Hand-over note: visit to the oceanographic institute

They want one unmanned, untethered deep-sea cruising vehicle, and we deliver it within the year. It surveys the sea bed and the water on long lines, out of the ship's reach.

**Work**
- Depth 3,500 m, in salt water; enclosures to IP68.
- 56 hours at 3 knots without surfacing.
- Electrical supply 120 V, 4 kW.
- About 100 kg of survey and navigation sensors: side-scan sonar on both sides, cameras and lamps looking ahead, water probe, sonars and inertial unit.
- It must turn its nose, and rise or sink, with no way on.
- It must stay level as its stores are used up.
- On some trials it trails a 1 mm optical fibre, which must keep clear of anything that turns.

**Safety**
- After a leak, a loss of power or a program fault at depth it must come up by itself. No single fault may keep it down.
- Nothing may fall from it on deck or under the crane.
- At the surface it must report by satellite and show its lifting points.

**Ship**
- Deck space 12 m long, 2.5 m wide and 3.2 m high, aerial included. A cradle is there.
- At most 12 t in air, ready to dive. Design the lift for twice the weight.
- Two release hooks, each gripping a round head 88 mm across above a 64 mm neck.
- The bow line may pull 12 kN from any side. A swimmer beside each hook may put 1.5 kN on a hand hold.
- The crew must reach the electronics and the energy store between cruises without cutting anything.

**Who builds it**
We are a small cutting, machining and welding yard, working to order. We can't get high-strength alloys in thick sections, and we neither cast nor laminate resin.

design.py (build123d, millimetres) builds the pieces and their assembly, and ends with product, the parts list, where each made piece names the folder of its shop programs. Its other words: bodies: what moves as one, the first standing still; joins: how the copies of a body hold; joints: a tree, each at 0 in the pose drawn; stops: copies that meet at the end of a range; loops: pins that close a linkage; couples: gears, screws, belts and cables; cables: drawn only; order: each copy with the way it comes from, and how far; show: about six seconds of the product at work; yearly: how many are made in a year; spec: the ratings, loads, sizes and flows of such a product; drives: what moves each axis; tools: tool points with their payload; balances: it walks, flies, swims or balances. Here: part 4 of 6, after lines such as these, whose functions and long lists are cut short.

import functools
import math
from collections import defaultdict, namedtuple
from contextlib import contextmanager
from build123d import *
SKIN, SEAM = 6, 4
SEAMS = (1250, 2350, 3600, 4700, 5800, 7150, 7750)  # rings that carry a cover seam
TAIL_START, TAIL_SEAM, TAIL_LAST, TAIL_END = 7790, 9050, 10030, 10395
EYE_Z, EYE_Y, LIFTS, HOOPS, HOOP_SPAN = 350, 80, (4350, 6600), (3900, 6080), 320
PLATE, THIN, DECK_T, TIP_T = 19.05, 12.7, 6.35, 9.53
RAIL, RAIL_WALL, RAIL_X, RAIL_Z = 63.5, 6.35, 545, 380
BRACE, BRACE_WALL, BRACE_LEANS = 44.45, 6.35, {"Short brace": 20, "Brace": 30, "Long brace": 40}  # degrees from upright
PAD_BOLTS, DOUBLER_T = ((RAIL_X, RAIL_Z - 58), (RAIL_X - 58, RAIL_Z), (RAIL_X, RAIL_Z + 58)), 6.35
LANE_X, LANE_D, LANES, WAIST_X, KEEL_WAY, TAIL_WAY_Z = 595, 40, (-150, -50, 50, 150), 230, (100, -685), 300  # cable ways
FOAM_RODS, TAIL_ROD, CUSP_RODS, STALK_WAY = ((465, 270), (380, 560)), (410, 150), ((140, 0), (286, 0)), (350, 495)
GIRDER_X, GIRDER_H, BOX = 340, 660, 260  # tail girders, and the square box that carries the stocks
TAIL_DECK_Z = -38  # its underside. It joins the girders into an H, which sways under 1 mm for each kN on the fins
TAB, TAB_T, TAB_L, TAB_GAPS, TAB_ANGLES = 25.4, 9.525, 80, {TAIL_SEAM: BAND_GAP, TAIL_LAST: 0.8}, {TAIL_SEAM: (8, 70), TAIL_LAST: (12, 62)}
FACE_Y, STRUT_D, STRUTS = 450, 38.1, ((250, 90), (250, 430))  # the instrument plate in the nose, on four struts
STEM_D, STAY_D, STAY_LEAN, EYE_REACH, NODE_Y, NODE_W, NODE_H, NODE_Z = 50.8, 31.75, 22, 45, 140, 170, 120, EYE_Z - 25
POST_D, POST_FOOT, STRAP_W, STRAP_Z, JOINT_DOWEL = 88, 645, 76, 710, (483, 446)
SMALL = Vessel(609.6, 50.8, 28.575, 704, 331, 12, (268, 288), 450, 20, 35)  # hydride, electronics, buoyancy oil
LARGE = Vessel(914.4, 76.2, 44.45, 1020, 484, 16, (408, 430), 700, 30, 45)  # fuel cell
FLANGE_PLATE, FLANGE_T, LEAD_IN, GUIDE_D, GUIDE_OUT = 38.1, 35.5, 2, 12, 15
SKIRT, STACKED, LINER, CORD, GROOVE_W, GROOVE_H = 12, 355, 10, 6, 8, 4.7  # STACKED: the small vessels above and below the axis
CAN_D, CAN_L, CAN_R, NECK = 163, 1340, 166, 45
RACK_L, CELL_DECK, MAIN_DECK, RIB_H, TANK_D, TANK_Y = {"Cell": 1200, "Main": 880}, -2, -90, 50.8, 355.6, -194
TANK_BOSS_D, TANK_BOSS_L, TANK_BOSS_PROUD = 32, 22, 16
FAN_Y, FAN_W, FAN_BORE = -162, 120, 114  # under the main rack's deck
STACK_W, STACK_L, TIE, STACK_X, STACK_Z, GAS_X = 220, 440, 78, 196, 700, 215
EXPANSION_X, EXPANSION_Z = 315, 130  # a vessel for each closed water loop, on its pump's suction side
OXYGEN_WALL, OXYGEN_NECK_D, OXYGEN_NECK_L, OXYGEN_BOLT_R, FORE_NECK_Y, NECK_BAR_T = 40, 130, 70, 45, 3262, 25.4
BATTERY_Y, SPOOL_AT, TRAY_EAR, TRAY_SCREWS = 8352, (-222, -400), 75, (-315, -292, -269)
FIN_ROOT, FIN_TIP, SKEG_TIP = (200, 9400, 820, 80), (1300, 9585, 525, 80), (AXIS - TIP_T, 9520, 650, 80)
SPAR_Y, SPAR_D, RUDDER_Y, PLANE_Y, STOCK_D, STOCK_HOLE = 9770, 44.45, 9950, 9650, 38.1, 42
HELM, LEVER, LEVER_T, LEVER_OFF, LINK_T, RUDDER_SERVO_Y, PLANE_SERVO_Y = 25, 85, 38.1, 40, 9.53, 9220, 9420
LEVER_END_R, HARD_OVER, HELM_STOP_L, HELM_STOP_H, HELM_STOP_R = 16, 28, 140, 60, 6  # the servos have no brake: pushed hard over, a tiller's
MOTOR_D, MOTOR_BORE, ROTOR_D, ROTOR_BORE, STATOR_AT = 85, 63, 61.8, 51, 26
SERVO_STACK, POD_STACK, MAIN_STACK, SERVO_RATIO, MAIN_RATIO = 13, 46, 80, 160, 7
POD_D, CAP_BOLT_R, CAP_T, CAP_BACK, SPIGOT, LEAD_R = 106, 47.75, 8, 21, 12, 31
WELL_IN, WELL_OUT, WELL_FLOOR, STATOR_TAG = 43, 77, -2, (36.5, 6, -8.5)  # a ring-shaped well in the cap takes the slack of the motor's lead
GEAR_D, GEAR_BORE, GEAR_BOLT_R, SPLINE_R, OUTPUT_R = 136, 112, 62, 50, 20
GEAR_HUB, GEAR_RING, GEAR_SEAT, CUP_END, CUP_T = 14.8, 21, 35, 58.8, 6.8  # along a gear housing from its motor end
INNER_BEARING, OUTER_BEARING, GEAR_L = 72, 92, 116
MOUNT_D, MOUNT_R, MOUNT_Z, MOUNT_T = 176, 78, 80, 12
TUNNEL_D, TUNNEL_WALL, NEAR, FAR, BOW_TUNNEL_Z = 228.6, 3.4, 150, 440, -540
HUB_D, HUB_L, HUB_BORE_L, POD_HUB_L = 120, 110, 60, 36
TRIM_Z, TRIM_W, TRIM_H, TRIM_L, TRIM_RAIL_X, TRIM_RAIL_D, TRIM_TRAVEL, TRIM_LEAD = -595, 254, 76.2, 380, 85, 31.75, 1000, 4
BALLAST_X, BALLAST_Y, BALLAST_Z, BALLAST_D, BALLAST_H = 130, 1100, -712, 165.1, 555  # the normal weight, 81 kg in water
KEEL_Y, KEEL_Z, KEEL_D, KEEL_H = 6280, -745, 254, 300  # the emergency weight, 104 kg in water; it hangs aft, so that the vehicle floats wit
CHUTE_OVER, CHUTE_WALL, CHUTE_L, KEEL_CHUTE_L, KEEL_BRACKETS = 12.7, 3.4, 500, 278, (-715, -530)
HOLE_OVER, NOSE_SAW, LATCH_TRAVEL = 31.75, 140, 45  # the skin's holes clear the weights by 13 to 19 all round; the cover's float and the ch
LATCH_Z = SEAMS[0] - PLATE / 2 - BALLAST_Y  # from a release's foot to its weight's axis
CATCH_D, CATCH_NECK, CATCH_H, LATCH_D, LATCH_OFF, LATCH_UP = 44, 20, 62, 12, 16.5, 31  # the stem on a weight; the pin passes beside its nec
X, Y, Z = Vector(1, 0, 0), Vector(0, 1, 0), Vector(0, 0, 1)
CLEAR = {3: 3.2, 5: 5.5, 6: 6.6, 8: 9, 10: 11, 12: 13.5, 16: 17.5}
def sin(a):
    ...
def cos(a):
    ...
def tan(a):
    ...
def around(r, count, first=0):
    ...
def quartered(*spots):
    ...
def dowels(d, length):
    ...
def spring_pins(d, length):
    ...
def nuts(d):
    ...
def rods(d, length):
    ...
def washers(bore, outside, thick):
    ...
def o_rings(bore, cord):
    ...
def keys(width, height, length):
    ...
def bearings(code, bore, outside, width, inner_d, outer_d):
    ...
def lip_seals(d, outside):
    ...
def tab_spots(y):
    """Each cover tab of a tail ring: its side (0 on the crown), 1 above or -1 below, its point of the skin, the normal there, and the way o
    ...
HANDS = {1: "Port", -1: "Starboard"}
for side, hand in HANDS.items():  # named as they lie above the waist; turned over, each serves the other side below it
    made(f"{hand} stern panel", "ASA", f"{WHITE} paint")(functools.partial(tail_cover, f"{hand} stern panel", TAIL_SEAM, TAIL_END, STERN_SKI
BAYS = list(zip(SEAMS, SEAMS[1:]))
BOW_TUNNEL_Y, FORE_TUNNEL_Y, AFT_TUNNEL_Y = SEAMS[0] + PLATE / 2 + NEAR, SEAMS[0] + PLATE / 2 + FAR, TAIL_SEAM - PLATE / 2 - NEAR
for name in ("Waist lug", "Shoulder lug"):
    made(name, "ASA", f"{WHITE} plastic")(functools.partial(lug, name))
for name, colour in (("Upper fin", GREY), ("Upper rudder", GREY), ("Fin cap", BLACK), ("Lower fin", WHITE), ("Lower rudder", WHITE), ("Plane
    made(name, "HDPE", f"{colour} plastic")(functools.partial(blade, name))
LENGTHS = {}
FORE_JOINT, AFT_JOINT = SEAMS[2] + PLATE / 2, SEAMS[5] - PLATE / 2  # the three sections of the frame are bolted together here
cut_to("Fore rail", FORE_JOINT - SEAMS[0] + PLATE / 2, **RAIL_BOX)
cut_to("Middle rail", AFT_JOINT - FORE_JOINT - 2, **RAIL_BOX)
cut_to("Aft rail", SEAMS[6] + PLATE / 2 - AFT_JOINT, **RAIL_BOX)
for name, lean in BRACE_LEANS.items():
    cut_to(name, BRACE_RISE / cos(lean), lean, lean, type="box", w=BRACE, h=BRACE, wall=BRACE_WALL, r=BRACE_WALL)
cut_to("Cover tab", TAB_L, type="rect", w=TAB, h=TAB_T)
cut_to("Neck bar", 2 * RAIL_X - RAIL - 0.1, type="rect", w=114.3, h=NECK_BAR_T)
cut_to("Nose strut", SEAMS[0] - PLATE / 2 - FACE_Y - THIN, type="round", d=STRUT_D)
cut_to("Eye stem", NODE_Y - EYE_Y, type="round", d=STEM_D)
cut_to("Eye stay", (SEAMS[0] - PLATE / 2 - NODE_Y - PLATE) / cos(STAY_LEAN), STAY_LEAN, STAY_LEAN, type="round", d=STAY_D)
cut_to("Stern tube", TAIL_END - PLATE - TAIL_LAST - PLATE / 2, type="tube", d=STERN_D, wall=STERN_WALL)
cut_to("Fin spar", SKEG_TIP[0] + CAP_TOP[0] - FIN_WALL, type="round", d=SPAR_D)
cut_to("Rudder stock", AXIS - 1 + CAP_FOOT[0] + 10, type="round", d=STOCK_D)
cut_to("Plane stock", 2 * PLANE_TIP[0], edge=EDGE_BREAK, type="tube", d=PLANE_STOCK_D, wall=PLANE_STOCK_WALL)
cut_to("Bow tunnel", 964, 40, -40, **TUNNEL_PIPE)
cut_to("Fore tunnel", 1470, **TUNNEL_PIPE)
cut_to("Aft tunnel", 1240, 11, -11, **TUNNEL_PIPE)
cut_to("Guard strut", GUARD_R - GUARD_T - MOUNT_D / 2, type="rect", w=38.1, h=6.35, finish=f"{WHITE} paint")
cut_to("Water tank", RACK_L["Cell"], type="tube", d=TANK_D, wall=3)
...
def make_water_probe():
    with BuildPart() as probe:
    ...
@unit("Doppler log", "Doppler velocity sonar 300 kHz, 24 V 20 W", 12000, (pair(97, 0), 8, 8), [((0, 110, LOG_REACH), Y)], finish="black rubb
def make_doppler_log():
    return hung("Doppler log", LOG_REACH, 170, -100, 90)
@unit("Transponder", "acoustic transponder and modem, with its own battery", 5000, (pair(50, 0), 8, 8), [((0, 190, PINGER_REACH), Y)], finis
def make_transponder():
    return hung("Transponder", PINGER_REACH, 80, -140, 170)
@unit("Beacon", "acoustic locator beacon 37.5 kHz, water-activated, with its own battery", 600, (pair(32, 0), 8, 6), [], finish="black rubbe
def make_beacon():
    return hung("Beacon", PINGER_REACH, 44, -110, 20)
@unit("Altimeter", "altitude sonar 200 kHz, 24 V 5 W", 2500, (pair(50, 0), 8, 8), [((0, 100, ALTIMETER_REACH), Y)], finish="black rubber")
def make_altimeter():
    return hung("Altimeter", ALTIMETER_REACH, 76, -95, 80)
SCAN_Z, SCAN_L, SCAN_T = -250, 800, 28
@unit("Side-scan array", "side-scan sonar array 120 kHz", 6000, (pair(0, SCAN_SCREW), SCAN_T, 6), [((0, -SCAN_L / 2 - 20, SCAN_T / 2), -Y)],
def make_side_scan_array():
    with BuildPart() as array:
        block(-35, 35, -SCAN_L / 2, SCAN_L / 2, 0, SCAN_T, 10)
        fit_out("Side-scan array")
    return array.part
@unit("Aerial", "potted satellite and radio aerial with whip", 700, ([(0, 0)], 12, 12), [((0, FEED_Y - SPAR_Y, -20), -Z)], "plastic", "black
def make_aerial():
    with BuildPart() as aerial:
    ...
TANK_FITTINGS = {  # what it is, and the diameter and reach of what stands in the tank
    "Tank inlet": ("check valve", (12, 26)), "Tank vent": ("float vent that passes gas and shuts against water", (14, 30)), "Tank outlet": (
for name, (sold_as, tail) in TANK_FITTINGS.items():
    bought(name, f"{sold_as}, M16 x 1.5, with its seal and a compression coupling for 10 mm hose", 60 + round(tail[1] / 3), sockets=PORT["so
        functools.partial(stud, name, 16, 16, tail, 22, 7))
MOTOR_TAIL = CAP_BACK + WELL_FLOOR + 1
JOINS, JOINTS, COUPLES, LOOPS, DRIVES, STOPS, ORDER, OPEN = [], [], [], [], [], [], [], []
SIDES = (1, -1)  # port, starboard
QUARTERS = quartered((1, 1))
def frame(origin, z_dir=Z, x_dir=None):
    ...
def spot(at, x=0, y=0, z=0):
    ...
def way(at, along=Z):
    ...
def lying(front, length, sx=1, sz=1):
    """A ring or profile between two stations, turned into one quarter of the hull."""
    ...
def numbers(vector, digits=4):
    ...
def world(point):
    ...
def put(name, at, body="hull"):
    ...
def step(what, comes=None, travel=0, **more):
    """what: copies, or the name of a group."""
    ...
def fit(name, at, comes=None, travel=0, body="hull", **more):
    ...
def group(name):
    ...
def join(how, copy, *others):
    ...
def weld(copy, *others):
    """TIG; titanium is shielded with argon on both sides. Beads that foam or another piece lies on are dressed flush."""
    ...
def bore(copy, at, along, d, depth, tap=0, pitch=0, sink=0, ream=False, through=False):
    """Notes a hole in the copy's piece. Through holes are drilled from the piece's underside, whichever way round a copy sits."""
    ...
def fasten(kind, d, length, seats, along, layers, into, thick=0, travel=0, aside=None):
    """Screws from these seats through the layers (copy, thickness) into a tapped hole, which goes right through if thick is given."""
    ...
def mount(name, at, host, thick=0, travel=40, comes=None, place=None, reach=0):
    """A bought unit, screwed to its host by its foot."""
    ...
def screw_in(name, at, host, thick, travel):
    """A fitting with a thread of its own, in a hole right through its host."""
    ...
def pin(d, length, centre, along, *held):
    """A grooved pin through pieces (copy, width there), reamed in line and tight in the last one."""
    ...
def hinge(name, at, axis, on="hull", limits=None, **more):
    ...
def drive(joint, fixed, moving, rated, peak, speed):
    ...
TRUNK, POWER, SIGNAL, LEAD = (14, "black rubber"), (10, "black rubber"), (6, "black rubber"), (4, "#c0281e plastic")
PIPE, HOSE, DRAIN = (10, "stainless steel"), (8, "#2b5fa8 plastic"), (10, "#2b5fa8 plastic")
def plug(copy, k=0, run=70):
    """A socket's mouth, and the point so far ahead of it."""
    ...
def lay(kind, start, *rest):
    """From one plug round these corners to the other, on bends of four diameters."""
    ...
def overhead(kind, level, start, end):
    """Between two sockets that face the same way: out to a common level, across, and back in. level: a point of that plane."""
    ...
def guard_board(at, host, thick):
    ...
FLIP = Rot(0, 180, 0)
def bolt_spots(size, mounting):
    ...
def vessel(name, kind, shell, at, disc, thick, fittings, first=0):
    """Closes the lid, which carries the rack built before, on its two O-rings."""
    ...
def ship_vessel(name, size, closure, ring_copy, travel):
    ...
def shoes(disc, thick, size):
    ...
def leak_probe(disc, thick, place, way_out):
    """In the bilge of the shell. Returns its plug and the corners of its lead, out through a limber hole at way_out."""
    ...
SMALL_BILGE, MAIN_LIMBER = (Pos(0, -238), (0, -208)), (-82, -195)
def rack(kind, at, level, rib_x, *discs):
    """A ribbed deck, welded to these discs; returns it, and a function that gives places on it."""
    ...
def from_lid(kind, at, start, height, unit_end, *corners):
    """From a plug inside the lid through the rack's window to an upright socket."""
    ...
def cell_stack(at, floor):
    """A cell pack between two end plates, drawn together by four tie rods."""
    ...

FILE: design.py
def fuel_cell(at):
    axis = way(at)
    with group("fuel cell rack"):
        front = fit("Cell rack disc", at)
        tank = weld(fit("Water tank", at * Pos(0, TANK_Y, DECK_T), axis, 20), front)
        far = weld(fit("Cell rack disc", at * Pos(0, 0, DECK_T + RACK_L["Cell"]), axis, 20), tank)
        bosses = []
        for name, z in (("Tank inlet", 370), ("Tank inlet", 310), ("Tank vent", 180), ("Tank vent", 1150), ("Tank outlet", 720)):  # however it pitches, one vent is in air
            crown = at * Pos(0, TANK_Y + TANK_D / 2, z) * Rot(-90, 0, 0)
            bore(tank, crown.position, -way(crown), TANK_BOSS_D, 8)
            bosses.append((name, weld(fit("Tank boss", crown * Pos(0, 0, TANK_BOSS_PROUD - TANK_BOSS_L), way(crown), 20), tank)))
        floor, on_deck = rack("Cell", at, CELL_DECK, 300, front, far)  # the tank is welded all round and leak-tested before the deck covers it
        mouths = []
        for name, boss in bosses:
            bore(floor, spot(boss.at, z=TANK_BOSS_L - TANK_BOSS_PROUD + CELL_DECK - TANK_Y - TANK_D / 2), -way(boss.at), TANK_BOSS_D + 8, DECK_T, through=True)
            mouths.append(screw_in(name, boss.at * Pos(0, 0, TANK_BOSS_L), boss, TANK_BOSS_L, TANK_FITTINGS[name][1][1] + 5))
        shoes(far, DECK_T, LARGE)
        seat = lambda name, x, z: mount(name, on_deck(x, z), floor, DECK_T)
        regulators, blowers, separators = ([seat(name, side * GAS_X, z) for side in SIDES] for name, z in (("Regulator", 130), ("Gas blower", 280), ("Separator", 430)))
        pumps = [seat("Water pump", side * 60, 250) for side in SIDES]
        cushions = [seat("Expansion vessel", side * EXPANSION_X, EXPANSION_Z) for side in SIDES]
        humidifier, exchanger, burner, switch = seat("Humidifier", 78, 520), seat("Heat exchanger", -82, 520), seat("Burner", -GAS_X - 30, 580), seat("Switch box", 0, 940)
        board, monitor, thermostat = guard_board(on_deck(0, 100), floor, DECK_T), seat("Gas monitor", 322, 280), seat("Thermostat", GAS_X, 570)
        probe = leak_probe(front, DECK_T, Rot(0, 0, 22) * Pos(0, -363), (215, -262))
        first, second = (cell_stack(at * Pos(side * STACK_X, CELL_DECK + STACK_W / 2, STACK_Z), floor) for side in SIDES)
    fittings = {"power": "Power connector", "relief": "Relief valve", "purge": "Fill valve", "emptying": "Fill valve",
                **dict.fromkeys(("oxygen", "hydrogen", "warm out", "warm back", "to cooler", "cooled"), "Tube fitting")}
    closure, ports = vessel("fuel cell", "Large", "Large shell", at, front, DECK_T, fittings, 18)
    for kind, role, height, end in ((PIPE, "hydrogen", 170, (regulators[0], 2)), (PIPE, "oxygen", 185, (regulators[1], 2)), (HOSE, "cooled", 250, (thermostat, 2)),
                                    (HOSE, "warm back", 215, (pumps[1], 2)), (HOSE, "to cooler", 235, (thermostat, 1)), (HOSE, "warm out", 245, (exchanger, 2)),
                                    (POWER, "power", 280, (switch, 2)), (LEAD, "power", 155, (monitor, 3)), *((LEAD, "power", 110 + 10 * k, (board, k)) for k in range(2))):
        from_lid(kind, at, plug(ports[role], 1, 60), height, end)
    from_lid(LEAD, at, probe[0], 100, (board, 3), *probe[1:])
    lines = [(HOSE, 203, (regulators[0], 0), (humidifier, 4)), (HOSE, 278, (humidifier, 0), (first, 0)), (HOSE, 280, (first, 3), (second, 7)),  # hydrogen
             (HOSE, 290, (second, 4), (separators[0], 0)), (HOSE, 193, (separators[0], 2), (blowers[0], 2)), (HOSE, 218, (blowers[0], 1), (humidifier, 3)),
             (HOSE, 268, (regulators[1], 0), (second, 0)), (HOSE, 268, (second, 3), (first, 7)), (HOSE, 302, (first, 4), (separators[1], 0)),  # oxygen
             (HOSE, 193, (separators[1], 2), (blowers[1], 2)), (HOSE, 178, (blowers[1], 1), (regulators[1], 1)),
             (HOSE, 314, (pumps[0], 0), (first, 1)), (HOSE, 278, (first, 5), (second, 1)), (HOSE, 324, (second, 5), (humidifier, 1)),  # cooling water
             (HOSE, 198, (humidifier, 2), (exchanger, 0)), (HOSE, 222, (exchanger, 3), (thermostat, 3)), (HOSE, 184, (thermostat, 0), (pumps[0], 2)),  # cold, it goes past the sea cooler
             (HOSE, 208, (pumps[1], 0), (exchanger, 1)),  # the hydride's loop
             *((HOSE, 162, (cushion, 0), (pump, 2)) for cushion, pump in zip(cushions, pumps)),
             (POWER, 293, (first, 6), (second, 2)), (POWER, 268, (first, 2), (switch, 3)), (POWER, 280, (second, 6), (switch, 0)),  # the stacks in series
             *((LEAD, 168, (board, 7), (blower, 0)) for blower in blowers), *((LEAD, 158, (board, 4 + k), (pump, 1)) for k, pump in enumerate(pumps)),
             (LEAD, 230, (board, 4), (burner, 0)), (LEAD, 238, (board, 6), (switch, 5)), (LEAD, 130, (monitor, 2), (board, 2)),
             (LEAD, 252, (switch, 1), (board, 1)),  # the insulation monitor
             *((LEAD, 145, (monitor, 1), (regulator, 3)) for regulator in regulators)]
    for kind, height, start, end in lines:
        overhead(kind, spot(at, y=height), start, end)
    for stack in (first, second):  # temperatures and cell voltages
        lay(LEAD, plug(monitor, 0, 90), spot(at, 260, 246, 640), plug(stack, 8, 26))
    for separator, inlet in zip(separators, mouths):  # product water runs into the tank, whose air leaves by the burner; on deck it is pumped out
        overhead(DRAIN, spot(at, y=184), (separator, 1), (inlet, 0))
    overhead(DRAIN, spot(at, y=262), (burner, 1), (mouths[2], 0))
    lay(DRAIN, plug(burner, 1, 162), spot(at, 0, 320, 700), plug(mouths[3], 0, 285))
    from_lid(DRAIN, at, plug(ports["emptying"], 1, 60), 240, (mouths[4], 0))
    return closure, ports


def service_loop(kind, at, port, r, end):
    """Once round inside the dome, so that the rack can stand half a metre off its lid while the line is coupled."""
    start, (mouth, _) = plug(port, 1, 34), plug(*end)
    first, last = (spot(at.inverse(), *point) for point in (start[0], mouth))
    begin = math.degrees(math.atan2(first.Y, first.X)) + 45
    sweep = 180 + (math.degrees(math.atan2(last.Y, last.X)) - 45 - begin - 180) % 360
    corners = [spot(at, r * cos(begin + sweep * k / 8), r * sin(begin + sweep * k / 8), -212 + 2 * k) for k in range(9)]
    lay(kind, start, *corners, plug(*end, last.Z + 188))


def hydride_store(at):
    axis = way(at)
    with group("hydride rack"):
        front = fit("Canister plate", at)
        probe = leak_probe(front, THIN, *SMALL_BILGE)
        cans = [put("Hydride canister", at * Rot(0, 0, 60 * k) * Pos(CAN_R * (k < 6), 0, THIN)) for k in range(7)]
        step(cans, axis, 50)
        back = fit("Canister plate", at * Pos(0, 0, THIN + CAN_L), axis, 20)
        for can in cans:
            for side in SIDES:
                bore(front, spot(can.at, 0, side * NECK), -axis, 22, THIN, through=True)
            fasten("Cap", 12, 30, [spot(can.at, z=-THIN)], axis, [(front, THIN)], can)
            fasten("Cap", 12, 30, [spot(can.at, z=CAN_L + THIN)], -axis, [(back, THIN)], can)
        shoes(back, THIN, SMALL)
        manifolds = [mount("Manifold", at * Pos(side * 86, 0) * FLIP, front, THIN) for side in SIDES]
        board, monitor = guard_board(at * Pos(0, 112) * FLIP, front, THIN), mount("Gas monitor", at * Pos(0, -112) * FLIP * Rot(0, 0, 90), front, THIN)
    fittings = {"signal": "Bulkhead connector", "hydrogen": "Gas valve", "warm in": "Tube fitting", "warm out": "Tube fitting", "fill": "Fill valve", "relief": "Relief valve"}
    closure, ports = vessel("hydride", "Small", "Small shell", at, front, THIN, fittings)
    for line, manifold in enumerate(manifolds):  # warm water in coaxial hoses, and hydrogen
        for k, can in enumerate(cans):
            overhead((6, PIPE[1] if line else HOSE[1]), spot(at, z=-85 - 7 * k - 45 * line), (can, line), (manifold, k))
    for kind, role, r, end in ((HOSE, "warm in", 135, (manifolds[0], 7)), (HOSE, "warm out", 150, (manifolds[0], 8)), (HOSE, "hydrogen", 165, (manifolds[1], 7)), (HOSE, "fill", 180, (manifolds[1], 8)),
                               (LEAD, "signal", 120, (board, 0)), (LEAD, "signal", 120, (board, 1)), (LEAD, "signal", 195, (monitor, 3))):
        service_loop(kind, at, ports[role], r, end)
    overhead(LEAD, spot(at, z=-92), (monitor, 2), (board, 2))
    lay(LEAD, *probe, spot(at, 20, -170, -100), plug(board, 3, 88))
    return closure, ports


def buoyancy_sphere(at):
    with group("buoyancy rack"):
        front = fit("Pump plate", at)
        pump = mount("Oil pump", at * Pos(0, -100) * FLIP, front, DECK_T)
    closure, ports = vessel("buoyancy", "Small", None, at, front, DECK_T, {"power": "Bulkhead connector", "oil": "Tube fitting"})
    for k, role in enumerate(ports):
        lay((POWER, PIPE)[k], plug(ports[role], 1, 40), plug(pump, k, 40))
    bore(front, spot(at, y=-200), way(at), 40, DECK_T, through=True)  # the suction hose goes down through it to the oil
    lay(HOSE, plug(pump, 2, 45), spot(at, 0, -155, -160), spot(at, 0, -200, -70), (spot(at, 0, -250, 75), spot(at, 0, -200, 25)))
    return closure, ports


def main_vessel(at):
    """Two fans drive the air aft over the units and back under the deck, along the cold shell. At 370 W it is 11 K over the sea."""
    with group("main rack"):
        front = fit("Main rack disc", at)
        floor, on_deck = rack("Main", at, MAIN_DECK, 100, front)
        far = weld(fit("Main rack disc", at * Pos(0, 0, DECK_T + RACK_L["Main"]), way(at), 20), floor)
        shoes(far, DECK_T, SMALL)
        fans = [mount("Fan", disc.at * Pos(0, FAN_Y, DECK_T), disc, DECK_T, reach=120) for disc in (front, far)]
        seat = lambda name, x, z: mount(name, on_deck(x, z), floor, DECK_T)
        inertial = seat("Inertial unit", -70, 115)  # it stands at the lid, where the rack is stiffest
        board, guard = (guard_board(on_deck(160, z), floor, DECK_T) for z in (80, 175))  # the second works the emergency release alone
        fuses = seat("Fuse box", 0, 319)
        switch, charger, reserve, converter = seat("Switch box", 113, 315), seat("Charge converter", 113, 525), seat("Emergency battery", -113, 325), seat("Converter", -113, 535)
        control, inputs = (seat("Processor", side * 113, 765) for side in SIDES)
        probe, far_probe = (leak_probe(disc, DECK_T, SMALL_BILGE[0], MAIN_LIMBER) for disc in (front, far))
    power, signal = "Power connector", "Bulkhead connector"
    fittings = {"cell": power, "stern power": power, "battery": power, "stern signal": signal, "emergency": signal,
                "middle signal": signal, "bow signal": signal, "relief": "Relief valve", "bow power": power, "middle power": power}
    closure, ports = vessel("main", "Small", "Main shell", at, front, DECK_T, fittings, 18)
    drivers, boxes = ([f"{place} {kind}" for place in ("bow", "middle", "stern")] for kind in ("power", "signal"))
    for k, (kind, role, end) in enumerate([(POWER, "cell", (charger, 2)), (POWER, "battery", (switch, 7)), *((POWER, role, (switch, k)) for role, k in zip(drivers, (3, 2, 6))),
                                           *((SIGNAL, role, (inputs, k)) for role, k in zip(boxes, (3, 2, 7)))]):
        from_lid(kind, at, plug(ports[role], 1, 50), 100 + 9 * k, end)
    for k, (role, terminal) in enumerate((("bow signal", 4), ("middle signal", 5), ("stern signal", 6), ("stern signal", 2))):  # normal release's magnet, gas valves, stop loop
        from_lid(LEAD, at, plug(ports[role], 1, 50), 6 * k, (board, terminal))
    for height, end in ((30, (guard, 4)), (165, (inputs, 4))):  # the emergency release's magnet, and its actuator's data
        from_lid(LEAD, at, plug(ports["emergency"], 1, 50), height, end)
    for role, height in (("stern signal", 90), ("battery", 80)):  # the aerial; the deck plug's loop, which comes through the battery and its trunk
        from_lid(LEAD, at, plug(ports[role], 1, 50), height, (reserve, 2))
    for k, role in enumerate(("cell", "cell", *drivers, *boxes, "emergency", "bow signal")):  # each 24 V contact in the lid has a fuse of its own; the last two feed the releases' actuators
        from_lid(LEAD, at, plug(ports[role], 1, 50), 170 - 4 * k, (fuses, (7, 15, 6, 14, 5, 13, 4, 12, 3, 11)[k]))
    for role in ("cell", *drivers):
        from_lid(LEAD, at, plug(ports[role], 1, 50), 175, (control, 3))
    from_lid(LEAD, at, probe[0], -15, (board, 3), *probe[1:])
    ways = [(x, MAIN_DECK, 652) for x in (-14, 14)]  # up through the deck
    for x, y, z in ways:
        bore(floor, spot(at, x, y, z), -way(at, Y), 14, DECK_T, through=True)
    climb = lambda k, height: [spot(at, ways[k][0], y, ways[k][2]) for y in (MAIN_DECK - 50, height)]
    lay(LEAD, *far_probe[:2], spot(at, *MAIN_LIMBER, 820), *climb(0, 100), plug(guard, 3, 178))
    lay(LEAD, plug(fans[0], 0, 22), spot(at, 106, FAN_Y - 10, 120), *climb(1, 42), plug(fuses, 9, 52))
    lay(LEAD, plug(fans[1], 0, 22), spot(at, 106, -20, 915), spot(at, 0, 42, 915), plug(fuses, 9, 52))
    lines = [(POWER, 85, (switch, 4), (charger, 1)), (POWER, 72, (switch, 0), (converter, 2)), (LEAD, 60, (charger, 0), (control, 2)),
             (POWER, 58, (converter, 3), (fuses, 0)), (LEAD, 104, (fuses, 8), (control, 4)), (SIGNAL, 55, (converter, 1), (reserve, 0)),
             (SIGNAL, 75, (fuses, 10), (control, 7)), (SIGNAL, 65, (fuses, 1), (inputs, 6)), (LEAD, 84, (reserve, 1), (guard, 0)), (LEAD, 98, (guard, 1), (inputs, 0)),
             (LEAD, 78, (reserve, 1), (board, 0)), (LEAD, 50, (board, 7), (switch, 5)), (LEAD, 92, (board, 1), (inputs, 1)),
             (SIGNAL, 70, (control, 1), (inputs, 5)), (SIGNAL, 115, (control, 0), (inertial, 0)),
             (LEAD, 125, (switch, 1), (control, 5))]  # the insulation monitor
    for kind, height, start, end in lines:
        overhead(kind, spot(at, y=height), start, end)
    return closure, ports


LID_Y = FORE_JOINT + FLANGE_T, SEAMS[3] - PLATE / 2 - FLANGE_T, AFT_JOINT - FLANGE_T  # the sealing faces
HYDRIDE, HYDRIDE_PORTS = hydride_store(frame((0, LID_Y[0], -STACKED), -Y, X))
SPHERE, SPHERE_PORTS = buoyancy_sphere(frame((0, LID_Y[0], STACKED), -Y, X))
CELL, CELL_PORTS = fuel_cell(frame((0, LID_Y[1], 0), Y, -X))
MAIN, MAIN_PORTS = main_vessel(frame((0, LID_Y[2], -STACKED), Y, -X))


# ---- drives, built aside and filled with oil under vacuum through their connectors' holes
SMALL_BEARING, LARGE_BEARING = bearings(6003, 17, 35, 10, 22.8, 23.3), bearings(6205, 25, 52, 15, 33.6, 34.2)
Motor = namedtuple("Motor", "housing stator rotor shaft cap plug")


def bearing(kind, at, body, seat, comes, travel, how="press"):
    inner, outer = put(kind[0], at, body), put(kind[1], at)
    step([inner, outer], comes, travel)
    join(how, outer, seat)
    return inner


def keyed(name, at, body, k, width, height, length):
    """A key in the shaft's k-th keyway."""
    _, r, low, _ = KEYWAYS[name][k]
    return fit(keys(width, height, length), at * Pos(r, 0, low + length / 2), way(at, X), height, body)


def motor(name, kind, housing_name, stack, at, body):
    """A frameless motor in its housing; the cap's screws come later. Call it inside the drive's group."""
    axis, reach = way(at), front_bearing(stack)
    housing = fit(housing_name, at)
    front = bearing(SMALL_BEARING, at * Pos(0, 0, reach), body, housing, -axis, reach + 20)
    coils = fit(f"{kind} stator", at * Pos(0, 0, STATOR_AT), -axis, reach + 20)
    join("glue", coils, housing)
    with group(f"{name} armature") as armature:
        shaft = fit(housing_name.replace("housing", "shaft"), at, body=body)
        magnets = fit(f"{kind} rotor", at * Pos(0, 0, STATOR_AT), -axis, reach + 20, body)
        join("glue", magnets, shaft)
    step(armature, -axis, reach + 70)
    with group(f"{name} cap") as lid:
        cap = fit("Motor cap", at)
        back = bearing(SMALL_BEARING, at * Pos(0, 0, SPIGOT - 10), body, cap, axis, 20, "glue")  # the compound sets where the shaft puts it, so nothing is pinched
        fit(o_rings(81, 2.5), at * Pos(0, 0, 5.575), axis, 20)
        socket = screw_in("Motor connector", at * Pos(LEAD_R, 0, -CAP_BACK) * FLIP, cap, CAP_BACK + WELL_FLOOR, MOTOR_TAIL + 5)
    step(lid, -axis, 30)
    join("press", shaft, front, back)
    coil = [spot(at, LEAD_R * cos(-48 * k), LEAD_R * sin(-48 * k), STATOR_AT + STATOR_TAG[2]) for k in range(1, 7)]
    lay(LEAD, plug(socket, 1, 18.5), *coil, plug(coils, 0, 15))  # 200 long: it is plugged in before the cap goes on, and lies in a turn whichever way the stator sits
    return Motor(housing, coils, magnets, shaft, cap, socket)


def close_motor(unit, *layers):
    at, grip = unit.housing.at, CAP_T + sum(depth for _, depth in layers)
    seats = [spot(at, x, y, -grip) for x, y in around(CAP_BOLT_R, 4, 45)]
    fasten("Cap", 5, 30 if layers else 16, seats, way(at), [*layers, (unit.cap, CAP_T)], unit.housing)


def pod(name, at, turn):
    axis = way(at)
    with group(name):
        unit = motor(name, "Pod", "Pod housing", POD_STACK, at, name)
        spider = fit("Spider", at * Rot(0, 0, turn) * Pos(0, 0, -CAP_T - THIN), -axis, 60)
        close_motor(unit, (spider, THIN))
        join("press", fit(lip_seals(17, 30), at * Pos(0, 0, POD_L) * FLIP, axis, 60), unit.housing)
        screw = fit("Tunnel propeller", at * Pos(0, 0, POD_HUB_AT), axis, 50, name)
        bore(screw, screw.at.position, axis, 16, POD_HUB_L, ream=True, through=True)
        pin(5, 40, spot(screw.at, z=POD_HUB_L / 2), way(at, X), (screw, 40), (unit.shaft, 16))
    hinge(name, at.position, axis)
    drive(name, unit.stator, unit.rotor, 4.8, 13, 7200)
    return unit, spider


def ship_pod(name, unit, spider, tunnel, comes, travel):
    """Its spider is screwed to the tunnel's wall; returns the cable's plug and the point abreast of its way out through that wall."""
    at = unit.housing.at
    step(name, comes, travel)
    for turn in SPIDER_ARMS:
        out = way(spider.at, (cos(turn), sin(turn), 0))
        fasten("Cap", 6, 16, [spot(spider.at, z=THIN / 2) + out * TUNNEL_D / 2], -out, [(tunnel, TUNNEL_WALL), (None, SPIDER_GAP)], spider, travel=130 if out.Z > 0.9 else 45)
    hole = frame(spot(at, TUNNEL_D / 2, 0, -POD_EXIT), way(at, X))
    bore(tunnel, hole.position, -way(hole), 14, 8)
    join("glue", fit("Grommet", hole, way(hole), 15), tunnel)
    return plug(unit.plug, 0, POD_EXIT - CAP_BACK - 25)


def geared(name, kind, stack, at, output):
    """A motor and a reducer in the common gear housing. The strain wave reducer drives a crank, the planetary one the propeller."""
    axis, rotor, servo = way(at), f"{name} rotor", kind == "Servo"
    back = at * Pos(0, 0, -gear_face(stack))
    with group(f"{name} motor") as head_group:
        unit = motor(name, kind, f"{kind} motor housing", stack, back, rotor)
        close_motor(unit)
        fit(o_rings(108, 2.5), at * Pos(0, 0, 4.575), axis, 50)
        keyed(unit.shaft.name, back, rotor, 0, 5, 5, 16)
        if servo:
            first = fit("Wave generator", at, axis, 30, rotor)
            washer = fit(washers(5.3, 20, 1.5), at * Pos(0, 0, GEAR_SEAT), axis, 10, rotor)
            fasten("Cap", 5, 12, [spot(washer.at, z=1.5)], -axis, [(None, 1.7)], unit.shaft)
    with group(name):
        housing = fit("Gear housing", at)
        inner = bearing(LARGE_BEARING, at * Pos(0, 0, INNER_BEARING), output, housing, -axis, GEAR_L)
        shaft = fit("Servo output shaft" if servo else "Propeller shaft", at, -axis, 200, output)
        fit("Bearing spacer", at, axis, 110, output)
        outer = bearing(LARGE_BEARING, at * Pos(0, 0, OUTER_BEARING), output, housing, axis, 100)
        join("press", shaft, inner, outer)
        join("glue", fit("Seal sleeve", at, axis, 90, output), shaft)  # retaining compound seals its bore
        join("press", fit(lip_seals(35, 52), at * Pos(0, 0, GEAR_L) * FLIP, axis, 90), housing)
        if servo:
            case, last = put("Circular spline", at), put("Flexspline", at, output)
            step([case, last], -axis, 70)
            # The spigot centres the cup, and the screws' grip carries 240 N m. Two spring pins, which shear at 350, give by the 0.06 that the holes of cup and shaft may differ.
            for turn in (22.5, 202.5):
                place = at * Rot(0, 0, turn) * Pos(OUTPUT_R, 0)  # each pin's slot lies in the line of its load
                for copy, z, thick in ((last, CUP_END - CUP_T, CUP_T), (shaft, CUP_END, INNER_BEARING - 4 - CUP_END)):
                    bore(copy, spot(place, z=z), axis, 5, thick, ream=True, through=True)
                join("press", fit(spring_pins(5, 14), place * Pos(0, 0, CUP_END - CUP_T + 0.2), -axis, 70, output), shaft)
            clamp = fit("Clamp ring", at * Pos(0, 0, CUP_END - CUP_T - 3.04), -axis, 70, output)
            fasten("Strong", 5, 18, [spot(clamp.at, x, y) for x, y in around(OUTPUT_R, 8)], axis, [(clamp, 3.04), (last, CUP_T)], shaft, INNER_BEARING - 4 - CUP_END)
        else:
            fit(keys(8, 7, 20), at * Pos(8.5, 0, 53), body=output, path=[numbers(way(at, X) * 7), numbers(-axis * 70)])
            case, first, last = put("Planetary case", at), put("Planetary sun", at, rotor), put("Planetary carrier", at, output)
            step([case, first, last], -axis, 80)
        fasten("Cap", 5, 22, [spot(at, x, y, GEAR_RING) for x, y in around(SPLINE_R, 12)], axis, [(case, GEAR_SEAT - GEAR_RING)], housing)
        step(head_group, -axis, 60)
        fasten("Cap", 5, 20, [spot(at, x, y, -10) for x, y in around(GEAR_BOLT_R, 6, 30)], axis, [(unit.housing, 10)], housing)
    hinge(rotor, at.position, axis)
    COUPLES.append({"follows": rotor, "drive": output, "ratio": -SERVO_RATIO if servo else MAIN_RATIO, "between": [first.label, last.label], "unit": True})
    return unit, housing, shaft


def end_screw(shaft, z):
    """Clamps the hub, the seal sleeve, the bearings' inner rings and their spacer on an output shaft."""
    washer = fit("End washer", shaft.at * Pos(0, 0, z), way(shaft.at), 70, shaft.body)
    fasten("Cap", 10, 20, [spot(washer.at, z=5)], -way(shaft.at), [(None, 5.3)], shaft)


POD_EXIT = 100  # from a pod's housing back to where its cable leaves the tunnel
PODS = {"bow thruster": frame((-125, BOW_TUNNEL_Y, BOW_TUNNEL_Z), -X, Z), "fore thruster": frame((0, FORE_TUNNEL_Y, -370), -Z, -Y), "aft thruster": frame((0, AFT_TUNNEL_Y, 85), -Z, X)}
PODS = {name: pod(name, at, turn) for (name, at), turn in zip(PODS.items(), (-90, 0, 0))}
RUDDER_SERVO = geared("rudder servo", "Servo", SERVO_STACK, frame((0, RUDDER_SERVO_Y, BOX / 2 - MOUNT_Z), Z, -X), "rudder crank")
PLANE_SERVO = geared("plane servo", "Servo", SERVO_STACK, frame((MOUNT_Z - BOX / 2, PLANE_SERVO_Y, 0), -X, Z), "plane crank")
THRUSTER = geared("main thruster", "Thruster", MAIN_STACK, frame((0, TAIL_END - MOUNT_Z, 0), Y, X), "propeller")

# ---- the frame: three welded sections
RINGS, BRACES = {}, {}


def middle_of(front, back):
    return (front + back) / 2


def vee(bay):
    return [("Brace", middle_of(*bay) + sense * VEE, sense) for sense in SIDES]


def frame_section(rail, start, stations, braces):
    """stations: (y, ring's name), from the bow aft; braces: (name, y of its middle, 1 if its top lies aft or -1)."""
    for k, (y, name) in enumerate(stations):
        RINGS[y] = fit(name, lying(y - PLATE / 2, PLATE), Y if k else None, start + LENGTHS[rail].length - y + 30)
        if not k:
            rails = [put(rail, frame((sx * RAIL_X, start, sz * RAIL_Z), Y, X)) for sx, sz in QUARTERS]
            step(rails, Y, y - start + 30)
        weld(RINGS[y], *rails)
    for name, y, sense in braces:
        lean = BRACE_LEANS[name]
        for side in SIDES:
            at = frame((side * RAIL_X, y, 0), (0, sense * sin(lean), cos(lean)), (0, sense * cos(lean), -sin(lean))) * Pos(0, 0, -LENGTHS[name].length / 2)
            BRACES[y, side] = weld(fit(name, at, X * side, 80), *(copy for copy, (sx, _) in zip(rails, QUARTERS) if sx == side))
            for z in (70, LENGTHS[name].length - 70):  # it floods and drains
                bore(BRACES[y, side], spot(at, 0, -BRACE / 2, z), way(at, Y), 8, BRACE, through=True)
    return dict(zip(QUARTERS, rails))


def tunnel(name, at, ring_y, bracket, toward, offsets):
    """A tunnel in two brackets that stand on a ring; offsets are along it from its middle."""
    axis, length = way(at), LENGTHS[name].length
    brackets = [weld(fit(bracket, frame(at.position + axis * (offset - THIN / 2), axis, -toward), -toward, 20), RINGS[ring_y]) for offset in offsets]
    return weld(fit(name, at * Pos(0, 0, -length / 2), axis, length + 200), *brackets)


def line_saddle(name, y, z, comes, travel):
    """The vessel goes in with 10 of room all round. Its liner follows, and the bedding compound takes up the pipe's tolerance."""
    join("glue", fit(name, frame((0, y + PLATE / 2, z), -Y, X), comes, travel), RINGS[y])


def oxygen_neck(cylinder, holder, thick):
    fasten("Cap", 10, 45 if thick > PLATE else 35, [spot(cylinder.at, x, y, -thick) for x, y in around(OXYGEN_BOLT_R, 4)], way(cylinder.at), [(holder, thick)], cylinder)


def tabs(y):
    """Short bars in a tail ring's notches, which take the covers' screws: (side, 1 above or -1 below, copy)."""
    found = []
    for sx, sz, point, normal, out in tab_spots(y):
        along = (Y - normal * normal.Y).normalized()
        at = frame(point - normal * (SKIN + TAB_GAPS[y] + 0.05 + TAB_T / 2) - along * TAB_L / 2, along, normal.cross(along))
        found.append((sx, sz, weld(fit("Cover tab", at, normal, 40), RINGS[y])))
    return found


def stow(name, front, quarters, rod_spots, d=CLEAR[12], comes=None, aft=0):
    """Foam blocks go in from above, below or the side; one that has to pass the stop switch or the tabs slides home last."""
    length, copies = FOAM_L[name], []
    for sx, sz in quarters:
        at, out = lying(front, length, sx, sz), comes or (X * sx if "tail foam" in name.lower() or "Flank" in name else Z * sz)
        copies.append(fit(name, at, path=[numbers(Y * aft), numbers(out * 800)]) if aft else fit(name, at, out, 1500))
        for x, z in rod_spots:
            bore(copies[-1], (sx * x, front, sz * z), Y, d, length, through=True)
    return copies


def tie_rods(spots, start, end):
    """From a nut at start to a thread in the ring at end, or to a second nut if no ring stands there. Nuts on foam have wide washers."""
    out, tapped = Y * math.copysign(1, start - end), end in RINGS
    seat = start + out.Y * (PLATE / 2 if start in RINGS else 3)
    last = end + out.Y * (PLATE / 2 if tapped else -3)
    length = round(abs(seat - last)) + 36
    for x, z in spots:
        if tapped:
            bore(RINGS[end], (x, last, z), -out, 12, PLATE, tap=PLATE, through=True)
        for y, copy in RINGS.items():
            if min(seat, last) < y < max(seat, last):
                bore(copy, (x, y - PLATE / 2, z), Y, CLEAR[12], PLATE, through=True)
    step([put(rods(12, length), frame(Vector(x, seat, z) + out * 18, out)) for x, z in spots], out, length + 10)
    for y, face, outward in [(seat, start, out)] + [(last, end, -out)] * (not tapped):
        if face not in RINGS:
            step([put(washers(13, 37, 3), frame((x, face, z), outward)) for x, z in spots], outward, 25)
        step([put(nuts(12), frame((x, y, z), outward)) for x, z in spots], outward, 25)

def grommets(x, z, *stations):
    """Cable ways through these rings."""
    for y in stations:
        if abs(x) != LANE_X:
            bore(RINGS[y], (x, y - PLATE / 2, z), Y, LANE_D, PLATE, through=True)
        join("glue", fit("Lane grommet", frame((x, y + PLATE / 2, z), Y), Y, 25), RINGS[y])


def behind(y):
    return y + PLATE / 2 + 0.5


UPPER, LOWER, DIAGONAL = [(1, 1), (-1, 1)], [(1, -1), (-1, -1)], [(1, 1), (-1, -1)]
BOW_RODS = [*FOAM_RODS, (FOAM_RODS[0][0], -FOAM_RODS[0][1])]
FORE_RAILS = frame_section("Fore rail", SEAMS[0] - PLATE / 2, [(SEAMS[0], "Bulkhead"), (SEAMS[1], "Saddle ring"), (SEAMS[2], "Fore joint ring")], vee(BAYS[0]) + vee(BAYS[1]))
BOW_TUNNEL = tunnel("Bow tunnel", frame((0, BOW_TUNNEL_Y, BOW_TUNNEL_Z), X, -Z), SEAMS[0], "Short bracket", -Y, (-250, 250))
FORE_TUNNEL = tunnel("Fore tunnel", Pos(0, FORE_TUNNEL_Y, 0), SEAMS[0], "Long bracket", -Y, LONG_BRACKETS)
NOSE_STRUTS = [weld(fit("Nose strut", frame((side * x, SEAMS[0] - PLATE / 2, z), -Y), -Y, 20), RINGS[SEAMS[0]]) for x, z in STRUTS for side in SIDES]
at = Pos(BALLAST_X, BALLAST_Y, BALLAST_Z + 10)  # a chute keeps its weight upright while it falls from a pitching vehicle
bracket = weld(fit("Chute bracket", at * Pos(0, 0, CHUTE_L / 2) * Rot(0, 0, -90), -Y, 20), RINGS[SEAMS[0]])
weld(fit("Ballast chute", at, -Z, CHUTE_L), bracket)
STAYS = []
for out in (X, -X, -Z):
    along = Y * cos(STAY_LEAN) + out * sin(STAY_LEAN)
    start = Vector(0, NODE_Y + PLATE, EYE_Z) + out * (NODE_Y + PLATE - EYE_Y + EYE_REACH) * tan(STAY_LEAN)
    STAYS.append(weld(fit("Eye stay", frame(start, along, out * cos(STAY_LEAN) - Y * sin(STAY_LEAN)), -Y, 20), RINGS[SEAMS[0]]))
NODE = weld(fit("Eye node", lying(NODE_Y, PLATE) * Pos(0, NODE_Z), -Y, 20), *STAYS)
EYE_STEM = weld(fit("Eye stem", frame((0, NODE_Y, EYE_Z), -Y), -Y, 20), NODE)
for side in SIDES:
    grommets(side * LANE_X, LANES[1], *SEAMS[:3])
cusp = SEAMS[1] - PLATE / 2 - 0.5 - FOAM_L["Bow cusp foam"]
stow("Bow cusp foam", cusp, UPPER, CUSP_RODS)
stow("Fore cusp foam", behind(SEAMS[1]), UPPER, CUSP_RODS)
CUSP_SPOTS = [(side * x, z) for x, z in CUSP_RODS for side in SIDES]
for x, z in CUSP_SPOTS:  # the rods come in through these
    bore(RINGS[SEAMS[2]], (x, SEAMS[2] - PLATE / 2, z), Y, CLEAR[12], PLATE, through=True)
tie_rods(CUSP_SPOTS, behind(SEAMS[1]) + FOAM_L["Fore cusp foam"], cusp)
ship_vessel("hydride", SMALL, HYDRIDE, RINGS[SEAMS[2]], 1750)
FORE_OXYGEN = fit("Fore oxygen cylinder", frame((0, FORE_NECK_Y, STACKED), -Y, X), Y, 1700)
NECK_BAR = fit("Neck bar", frame((-LENGTHS["Neck bar"].length / 2, FORE_NECK_Y + NECK_BAR_T / 2, STACKED + 2), X, Z), Z, 500)
oxygen_neck(FORE_OXYGEN, NECK_BAR, NECK_BAR_T)
for side in SIDES:
    seats = [(side * (RAIL_X + RAIL / 2), FORE_NECK_Y + NECK_BAR_T / 2, RAIL_Z + z) for z in (-15, 15)]
    fasten("Cap", 10, 90, seats, -X * side, [(FORE_RAILS[side, 1], RAIL), (None, 0.05)], NECK_BAR)
    line_saddle("Small liner", SEAMS[1], side * STACKED, -Y, 430)
ship_vessel("buoyancy", SMALL, SPHERE, RINGS[SEAMS[2]], 400)
stow("Hydride foam", behind(SEAMS[1]), LOWER, FOAM_RODS)
tie_rods([(side * FOAM_RODS[1][0], -FOAM_RODS[1][1]) for side in SIDES], SEAMS[2], SEAMS[1])  # from the bow these two would cross the tunnel


def trim_unit():
    """The weight slides on two rails; the screw's thread locks itself."""
    line = lambda x, y, z=0: frame((x, y, TRIM_Z + z), Y, X)
    front = middle_of(TRIM_FORE, TRIM_AFT) - TRIM_L / 2
    with group("trim unit") as name:
        weight = fit("Trim weight", line(0, front), body="trim weight")
        for x in (-TRIM_RAIL_X, 0, TRIM_RAIL_X):
            bore(weight, (x, front, TRIM_Z), Y, 34, TRIM_L, through=True)
        for y, out in ((front, -1), (front + TRIM_L, 1)):
            for side in SIDES:
                bore(weight, (side * TRIM_RAIL_X, y, TRIM_Z), -Y * out, 40, 40)
                join("press", fit("Rail bush", frame((side * TRIM_RAIL_X, y, TRIM_Z), -Y * out), Y * out, 50, "trim weight"), weight)
                fasten("Set", 6, 22, [(side * (TRIM_W / 2 + 0.05), y - 20 * out, TRIM_Z)], -X * side, [(None, 0.05)], weight)
        screw, follower = put("Lead screw", line(0, TRIM_FORE + 4.5), "trim screw"), put("Lead nut", line(0, front + TRIM_L), "trim weight")
        step([screw, follower], Y, 1000)
        fasten("Cap", 6, 20, [spot(follower.at, x, y, 12) for x, y in around(24, 4, 45)], -Y, [(follower, 12)], weight)
        rails = [put("Trim rail", line(side * TRIM_RAIL_X, TRIM_FORE)) for side in SIDES]
        step(rails, Y, 1000)
        buffers = [[put("Trim buffer", line(side * TRIM_RAIL_X, y)) for side in SIDES] for y in (TRIM_FORE, TRIM_AFT - BUFFER_L)]
        for ends, out, limit in zip(buffers, (-Y, Y), (-TRIM_TRAVEL / 2, TRIM_TRAVEL / 2)):
            step(ends, out, BUFFER_L + 5)
            STOPS.append({"joint": "trim", "at": limit, "between": [weight.label, ends[0].label]})
            for buffer, rail in zip(ends, rails):
                join("glue", buffer, rail)
        with group("trim end") as end_group:
            end = fit("Trim end plate", lying(TRIM_FORE - PLATE, PLATE) * Pos(0, TRIM_Z))
            bore(end, (0, TRIM_FORE, TRIM_Z), -Y, 22, PLATE, ream=True, through=True)
            join("press", fit("Screw bush", line(0, TRIM_FORE), Y, 25), end)
        step(end_group, -Y, 30)
        for rail in rails:
            fasten("Cap", 10, 35, [rail.at.position - Y * PLATE], Y, [(end, PLATE)], rail)
    step(name, -Y, 1550)
    aft = RINGS[SEAMS[4]]
    fasten("Cap", 10, 35, [(side * 165, TRIM_FORE - PLATE, TRIM_Z) for side in SIDES], Y, [(end, PLATE)], RINGS[LIFTS[0]], PLATE)
    for rail in rails:
        fasten("Cap", 10, 35, [spot(rail.at, z=TRIM_AFT - TRIM_FORE + PLATE)], -Y, [(aft, PLATE)], rail)
    bore(aft, (0, TRIM_AFT, TRIM_Z), Y, 30, PLATE, through=True)
    seat = line(0, TRIM_AFT + PLATE)
    case, output = put("Trim motor", seat), put("Trim motor output", seat, "trim screw")
    step([case, output], Y, 50)
    mount("Trim motor", seat, aft, PLATE, place=case, reach=200)
    switches = [screw_in("Limit switch", frame((-118, y, TRIM_Z - 25), out), host, PLATE, 80) for y, out, host in ((TRIM_FORE - PLATE, -Y, end), (TRIM_AFT + PLATE, Y, aft))]
    JOINTS.append({"name": "trim", "type": "slide", "on": "hull", "moves": "trim weight", "at": world((0, front, TRIM_Z)), "axis": [0, 1, 0], "range": [-TRIM_TRAVEL / 2, TRIM_TRAVEL / 2]})
    hinge("trim screw", (0, front, TRIM_Z), Y)
    COUPLES.append({"follows": "trim screw", "drive": "trim", "ratio": -360 / TRIM_LEAD, "between": [screw.label, follower.label], "unit": True})
    drive("trim", case, output, 3000, 6000, 10)
    return case, switches


def release(name, at, host, from_below=False):
    """Its pin is drawn along its own x. from_below: it comes up beside its chute, and its screws come from the sides."""
    case, latch = put("Release", at), put("Release pin", at, f"{name} latch")
    if from_below:
        step([case, latch], path=[numbers(-Y * 20), numbers(way(at, X) * 220), numbers(-Z * 450)])
        spots, foot, d = FEET["Release"]
        for side in SIDES:
            fasten("Cap", d, 20, [spot(at, x, y, foot) for x, y in spots if x * side > 0], Y, [(case, foot)], host, PLATE, aside=way(at, X) * side * 350 - Z * 100)
    else:
        step([case, latch], -Y, 40)
        mount("Release", at, host, PLATE, place=case)
    JOINTS.append({"name": f"{name} latch", "type": "slide", "on": "hull", "moves": f"{name} latch", "at": world(spot(at, z=LATCH_Z - LATCH_OFF)), "axis": numbers(way(at, X)), "range": [0, LATCH_TRAVEL]})
    drive(f"{name} latch", case, latch, 1500, 1800, 15)
    RELEASES[name] = case, latch


RELEASES = {}
with group("middle section"):
    MIDDLE_RAILS = frame_section("Middle rail", FORE_JOINT + 1, [(LIFTS[0], "Fore lift ring"), (SEAMS[3], "Cell flange ring"), (SEAMS[4], "Cell saddle ring"), (LIFTS[1], "Aft lift ring")],
                                 [("Long brace", LIFTS[0] - 340, 1), ("Short brace", middle_of(LIFTS[0], SEAMS[3]), -1), *vee(BAYS[3]), ("Long brace", LONG_BRACE_Y, 1), ("Brace", LAST_BRACE_Y, -1)])
    PADS = [[weld(fit("Rail pad", lying(y, PLATE, *quarter), out, 30), MIDDLE_RAILS[quarter]) for quarter in QUARTERS] for y, out in ((FORE_JOINT, -Y), (AFT_JOINT - PLATE, Y))]
    posts = [weld(fit("Lift post", Pos(0, y, POST_FOOT), Z, 120), RINGS[y]) for y in LIFTS]
    for y, out in ((LIFTS[0] - PLATE / 2 - DOUBLER_T, -Y), (LIFTS[0] + PLATE / 2, Y)):
        doubler = weld(fit("Crown doubler", lying(y, DOUBLER_T), out, 50), RINGS[LIFTS[0]], posts[0])
        for x, z in FOAM_RODS:
            for side in SIDES:
                bore(doubler, (side * x, y, z), Y, CLEAR[12], DOUBLER_T, through=True)
    STRAPS = [weld(fit(name, Pos(0, y, STRAP_Z), Z, 250), post) for name, y, post in zip(("Hoop strap", "Aft hoop strap"), LIFTS, posts)]
    weld(STRAPS[1], RINGS[SEAMS[4]])
    for y, strap in zip(HOOPS, STRAPS):
        weld(fit("Hoop", Pos(0, y, STRAP_Z + PLATE), Z, 20), strap)
    brackets = [weld(fit("Keel bracket", Pos(0, KEEL_Y, z - THIN / 2), -Y, 20), RINGS[LIFTS[1]]) for z in KEEL_BRACKETS]
    KEEL_SEAT = weld(fit("Release seat", Pos(0, KEEL_Y + LATCH_Z + PLATE / 2, KEEL_BRACKETS[1] + THIN / 2), Z, 20), brackets[1])
    weld(fit("Keel chute", Pos(0, KEEL_Y, KEEL_Z - 3), -Y, 20), *brackets)  # it passes through the skin
    for x, z in (*((side * LANE_X, z) for side in SIDES for z in LANES), *((side * KEEL_WAY[0], KEEL_WAY[1]) for side in SIDES)):
        grommets(x, z, LIFTS[0], SEAMS[3], SEAMS[4])
    for side in SIDES:
        grommets(side * (RAIL_X + BRACE / 2 + SCAN_T / 2), SCAN_Z, LIFTS[0], SEAMS[3])
    ship_vessel("fuel cell", LARGE, CELL, RINGS[SEAMS[3]], 2900)
    line_saddle("Large liner", SEAMS[4], 0, Y, 605)
    release("emergency", frame((0, KEEL_Y + LATCH_Z, KEEL_Z + KEEL_H + LATCH_UP), -Y, -X), KEEL_SEAT, from_below=True)
    TRIM_CASE, TRIM_SWITCHES = trim_unit()
    for name, front, quarters in (("Lid foam", behind(SEAMS[2]) + LID_ROOM, UPPER), ("Collar foam", behind(LIFTS[0]) + DOUBLER_T, UPPER),
                                  ("Upper cell foam", behind(SEAMS[3]), UPPER), ("Lower cell foam", behind(SEAMS[3]), LOWER),
                                  *((f"{HANDS[sx]} {'upper' if sz > 0 else 'lower'} dome foam", behind(SEAMS[4]), [(sx, sz)]) for sx, sz in QUARTERS),
                                  ("Bladder foam", behind(LIFTS[1]), UPPER), ("Quarter foam", behind(LIFTS[1]), LOWER)):
        for copy in stow(name, front, quarters, FOAM_RODS):
            if name == "Starboard lower dome foam":  # a groove for the release's actuator
                bore(copy, (-KEEL_ROOM - 5, KEEL_Y + LATCH_OFF, 0), -Z, 110, -KEEL_Z - KEEL_H + 10)
    tie_rods([(side * x, z) for x, z in FOAM_RODS for side in SIDES], behind(SEAMS[2]) + LID_ROOM, behind(LIFTS[0]) + DOUBLER_T + FOAM_L["Collar foam"])
    tie_rods(quartered(*FOAM_RODS), behind(LIFTS[1]) + FOAM_L["Quarter foam"], SEAMS[3])


def girder_foam(name, out):
    """Bonded to the tail deck on each side of the aft tunnel; it slides home under the tabs."""
    for side in SIDES:
        join("glue", fit(name, lying(TAIL_SEAM - PLATE / 2 - 0.5 - FOAM_L[name], FOAM_L[name], side), path=[numbers(-Y * TAB_SLIDE), numbers(out * 900)]), TAIL_DECK)

with group("aft section"):
    frame_section("Aft rail", AFT_JOINT, [(SEAMS[5], "Aft joint ring"), (SEAMS[6], "Last saddle ring")], [("Brace", middle_of(*BAYS[5]), -1)])
    girders = [weld(fit("Tail girder", frame((side * GIRDER_X - THIN / 2, middle_of(SEAMS[6], TAIL_SEAM), 0), X, Y), Y, 20), RINGS[SEAMS[6]]) for side in SIDES]
    RINGS[TAIL_SEAM] = weld(fit("Tail ring", lying(TAIL_SEAM - PLATE / 2, PLATE), Y, 20), *girders)
    TAIL_DECK = weld(fit("Tail deck", Pos(0, SEAMS[6] + PLATE / 2, TAIL_DECK_Z), Z, 800), *girders, RINGS[SEAMS[6]], RINGS[TAIL_SEAM])
    AFT_TUNNEL = tunnel("Aft tunnel", frame((0, AFT_TUNNEL_Y, 0), Z, Y), TAIL_SEAM, "Short bracket", Y, (-132, 132))
    WALLS = {}  # of the box, by the way they face
    for name, out in (("Box side", X), ("Box side", -X), ("Box lid", Z), ("Box lid", -Z)):
        wall = fit(name, frame(out * (BOX / 2 - THIN) + Y * (TAIL_SEAM + PLATE / 2), out, Y), Y, 20)
        WALLS[tuple(out)] = weld(wall, RINGS[TAIL_SEAM], *(other for other in WALLS.values() if other.name != name))
    for y, out, arm in ((RUDDER_Y, Z, X), (PLANE_Y, -X, -Z)):
        at = frame(out * BOX / 2 + Y * y + arm * (LEVER * cos(HARD_OVER) - THIN / 2), arm, out.cross(arm))
        weld(fit("Helm stop", at, out, 20), WALLS[tuple(out)])
    RINGS[TAIL_LAST] = weld(fit("Stern ring", lying(TAIL_LAST - PLATE / 2, PLATE), Y, 20), *WALLS.values())
    tube = weld(fit("Stern tube", frame((0, TAIL_LAST + PLATE / 2, 0), Y), Y, 20), RINGS[TAIL_LAST])
    STERN = weld(fit("Stern plate", lying(TAIL_END - PLATE, PLATE), Y, 20), tube)
    for out in (Z, -Z):
        bore(WALLS[tuple(out)], out * BOX / 2 + Y * SPAR_Y, -out, SPAR_D + 0.4, THIN, through=True)
    SPAR = weld(fit("Fin spar", Pos(0, SPAR_Y, -SKEG_TIP[0]), Z, 1200), WALLS[tuple(Z)], WALLS[tuple(-Z)])
    TABS = {y: tabs(y) for y in TAB_ANGLES}  # the last welds: nothing else goes in before them
    for name, y, d in (("Cusp foam", SEAMS[5], 60), ("Tail cusp foam", SEAMS[6], 50)):
        for copy, side in zip(stow(name, behind(y), UPPER, CUSP_RODS), SIDES):
            bore(copy, (side * WAIST_X, behind(y), 0), Y, d, FOAM_L[name], through=True)
    join("glue", TAIL_DECK, *stow("Lower cusp foam", behind(SEAMS[6]), UPPER, (), comes=-Z))
    girder_foam("Lower girder foam", -Z)
    tie_rods(CUSP_SPOTS, SEAMS[5], behind(SEAMS[6]) + CUSP_L)
    ship_vessel("main", SMALL, MAIN, RINGS[SEAMS[5]], 1700)
    AFT_OXYGEN = fit("Aft oxygen cylinder", frame((0, AFT_JOINT, STACKED), Y, -X), -Y, 1700)
    cross = fit("Neck plate", AFT_OXYGEN.at * Pos(0, 0, -PLATE), -Y, 20)
    oxygen_neck(AFT_OXYGEN, cross, PLATE)
    fasten("Cap", 12, 35, [spot(cross.at, x, y) for x, y in bolt_spots(SMALL, True)], Y, [(cross, PLATE)], RINGS[SEAMS[5]], PLATE)
    BLADDER = mount("Bladder", cross.at * FLIP, cross, PLATE, reach=500)
    for side in SIDES:
        line_saddle("Small liner", SEAMS[6], side * STACKED, Y, 940)
    TRAY = fit("Battery tray", lying(BATTERY_Y, THIN) * Pos(0, -STACKED), -Z, 500)
    for side, girder in zip(SIDES, girders):
        fasten("Sunk", 6, 25, [(side * (GIRDER_X + THIN / 2), BATTERY_Y + THIN / 2, z) for z in TRAY_SCREWS], -X * side, [(girder, THIN), (None, 0.1)], TRAY)
    stow("Oxygen foam", behind(SEAMS[5]), QUARTERS, FOAM_RODS)
    tie_rods(quartered(*FOAM_RODS), SEAMS[5], SEAMS[6])

# No rod crosses a joint: with one bay's covers off, its cables and pipes uncoupled and twelve bolts out, the sections part and lay the vessels' lids bare.
for name, pads, y, out in (("middle section", PADS[0], SEAMS[2], Y), ("aft section", PADS[1], SEAMS[5], -Y)):
    step(name, Y, 600)
    for pad, sign in ((pads[0], 1), (pads[3], -1)):  # two dowels line the sections up
        at = frame(Vector(sign * JOINT_DOWEL[0], y, sign * JOINT_DOWEL[1]) + out * 1.5 * PLATE, -out)
        bore(pad, at.position, -out, 16.03, PLATE, ream=True, through=True)
        bore(RINGS[y], spot(at, z=PLATE), -out, 16, PLATE, ream=True, through=True)
        join("press", fit(dowels(16, 35), at * Pos(0, 0, 2), out, 40), RINGS[y])
    for pad, (sx, sz) in zip(pads, QUARTERS):
        for x, z in PAD_BOLTS:
            fasten("Hex", 16, 35, [Vector(sx * x, y, sz * z) + out * 1.5 * PLATE], -out, [(pad, PLATE)], RINGS[y], PLATE, aside=X * sx * 150 if x == RAIL_X else Z * sz * 300)
fasten("Cap", 10, 40, [(0, SEAMS[2] - PLATE / 2, STRAP_Z + PLATE / 2)], Y, [(RINGS[SEAMS[2]], PLATE)], STRAPS[0])

# ---- thrusters and steering gear
POD_PLUGS = [ship_pod(name, *PODS[name], pipe, comes, 900) for name, pipe, comes in (("bow thruster", BOW_TUNNEL, -X), ("fore thruster", FORE_TUNNEL, -Z), ("aft thruster", AFT_TUNNEL, -Z))]
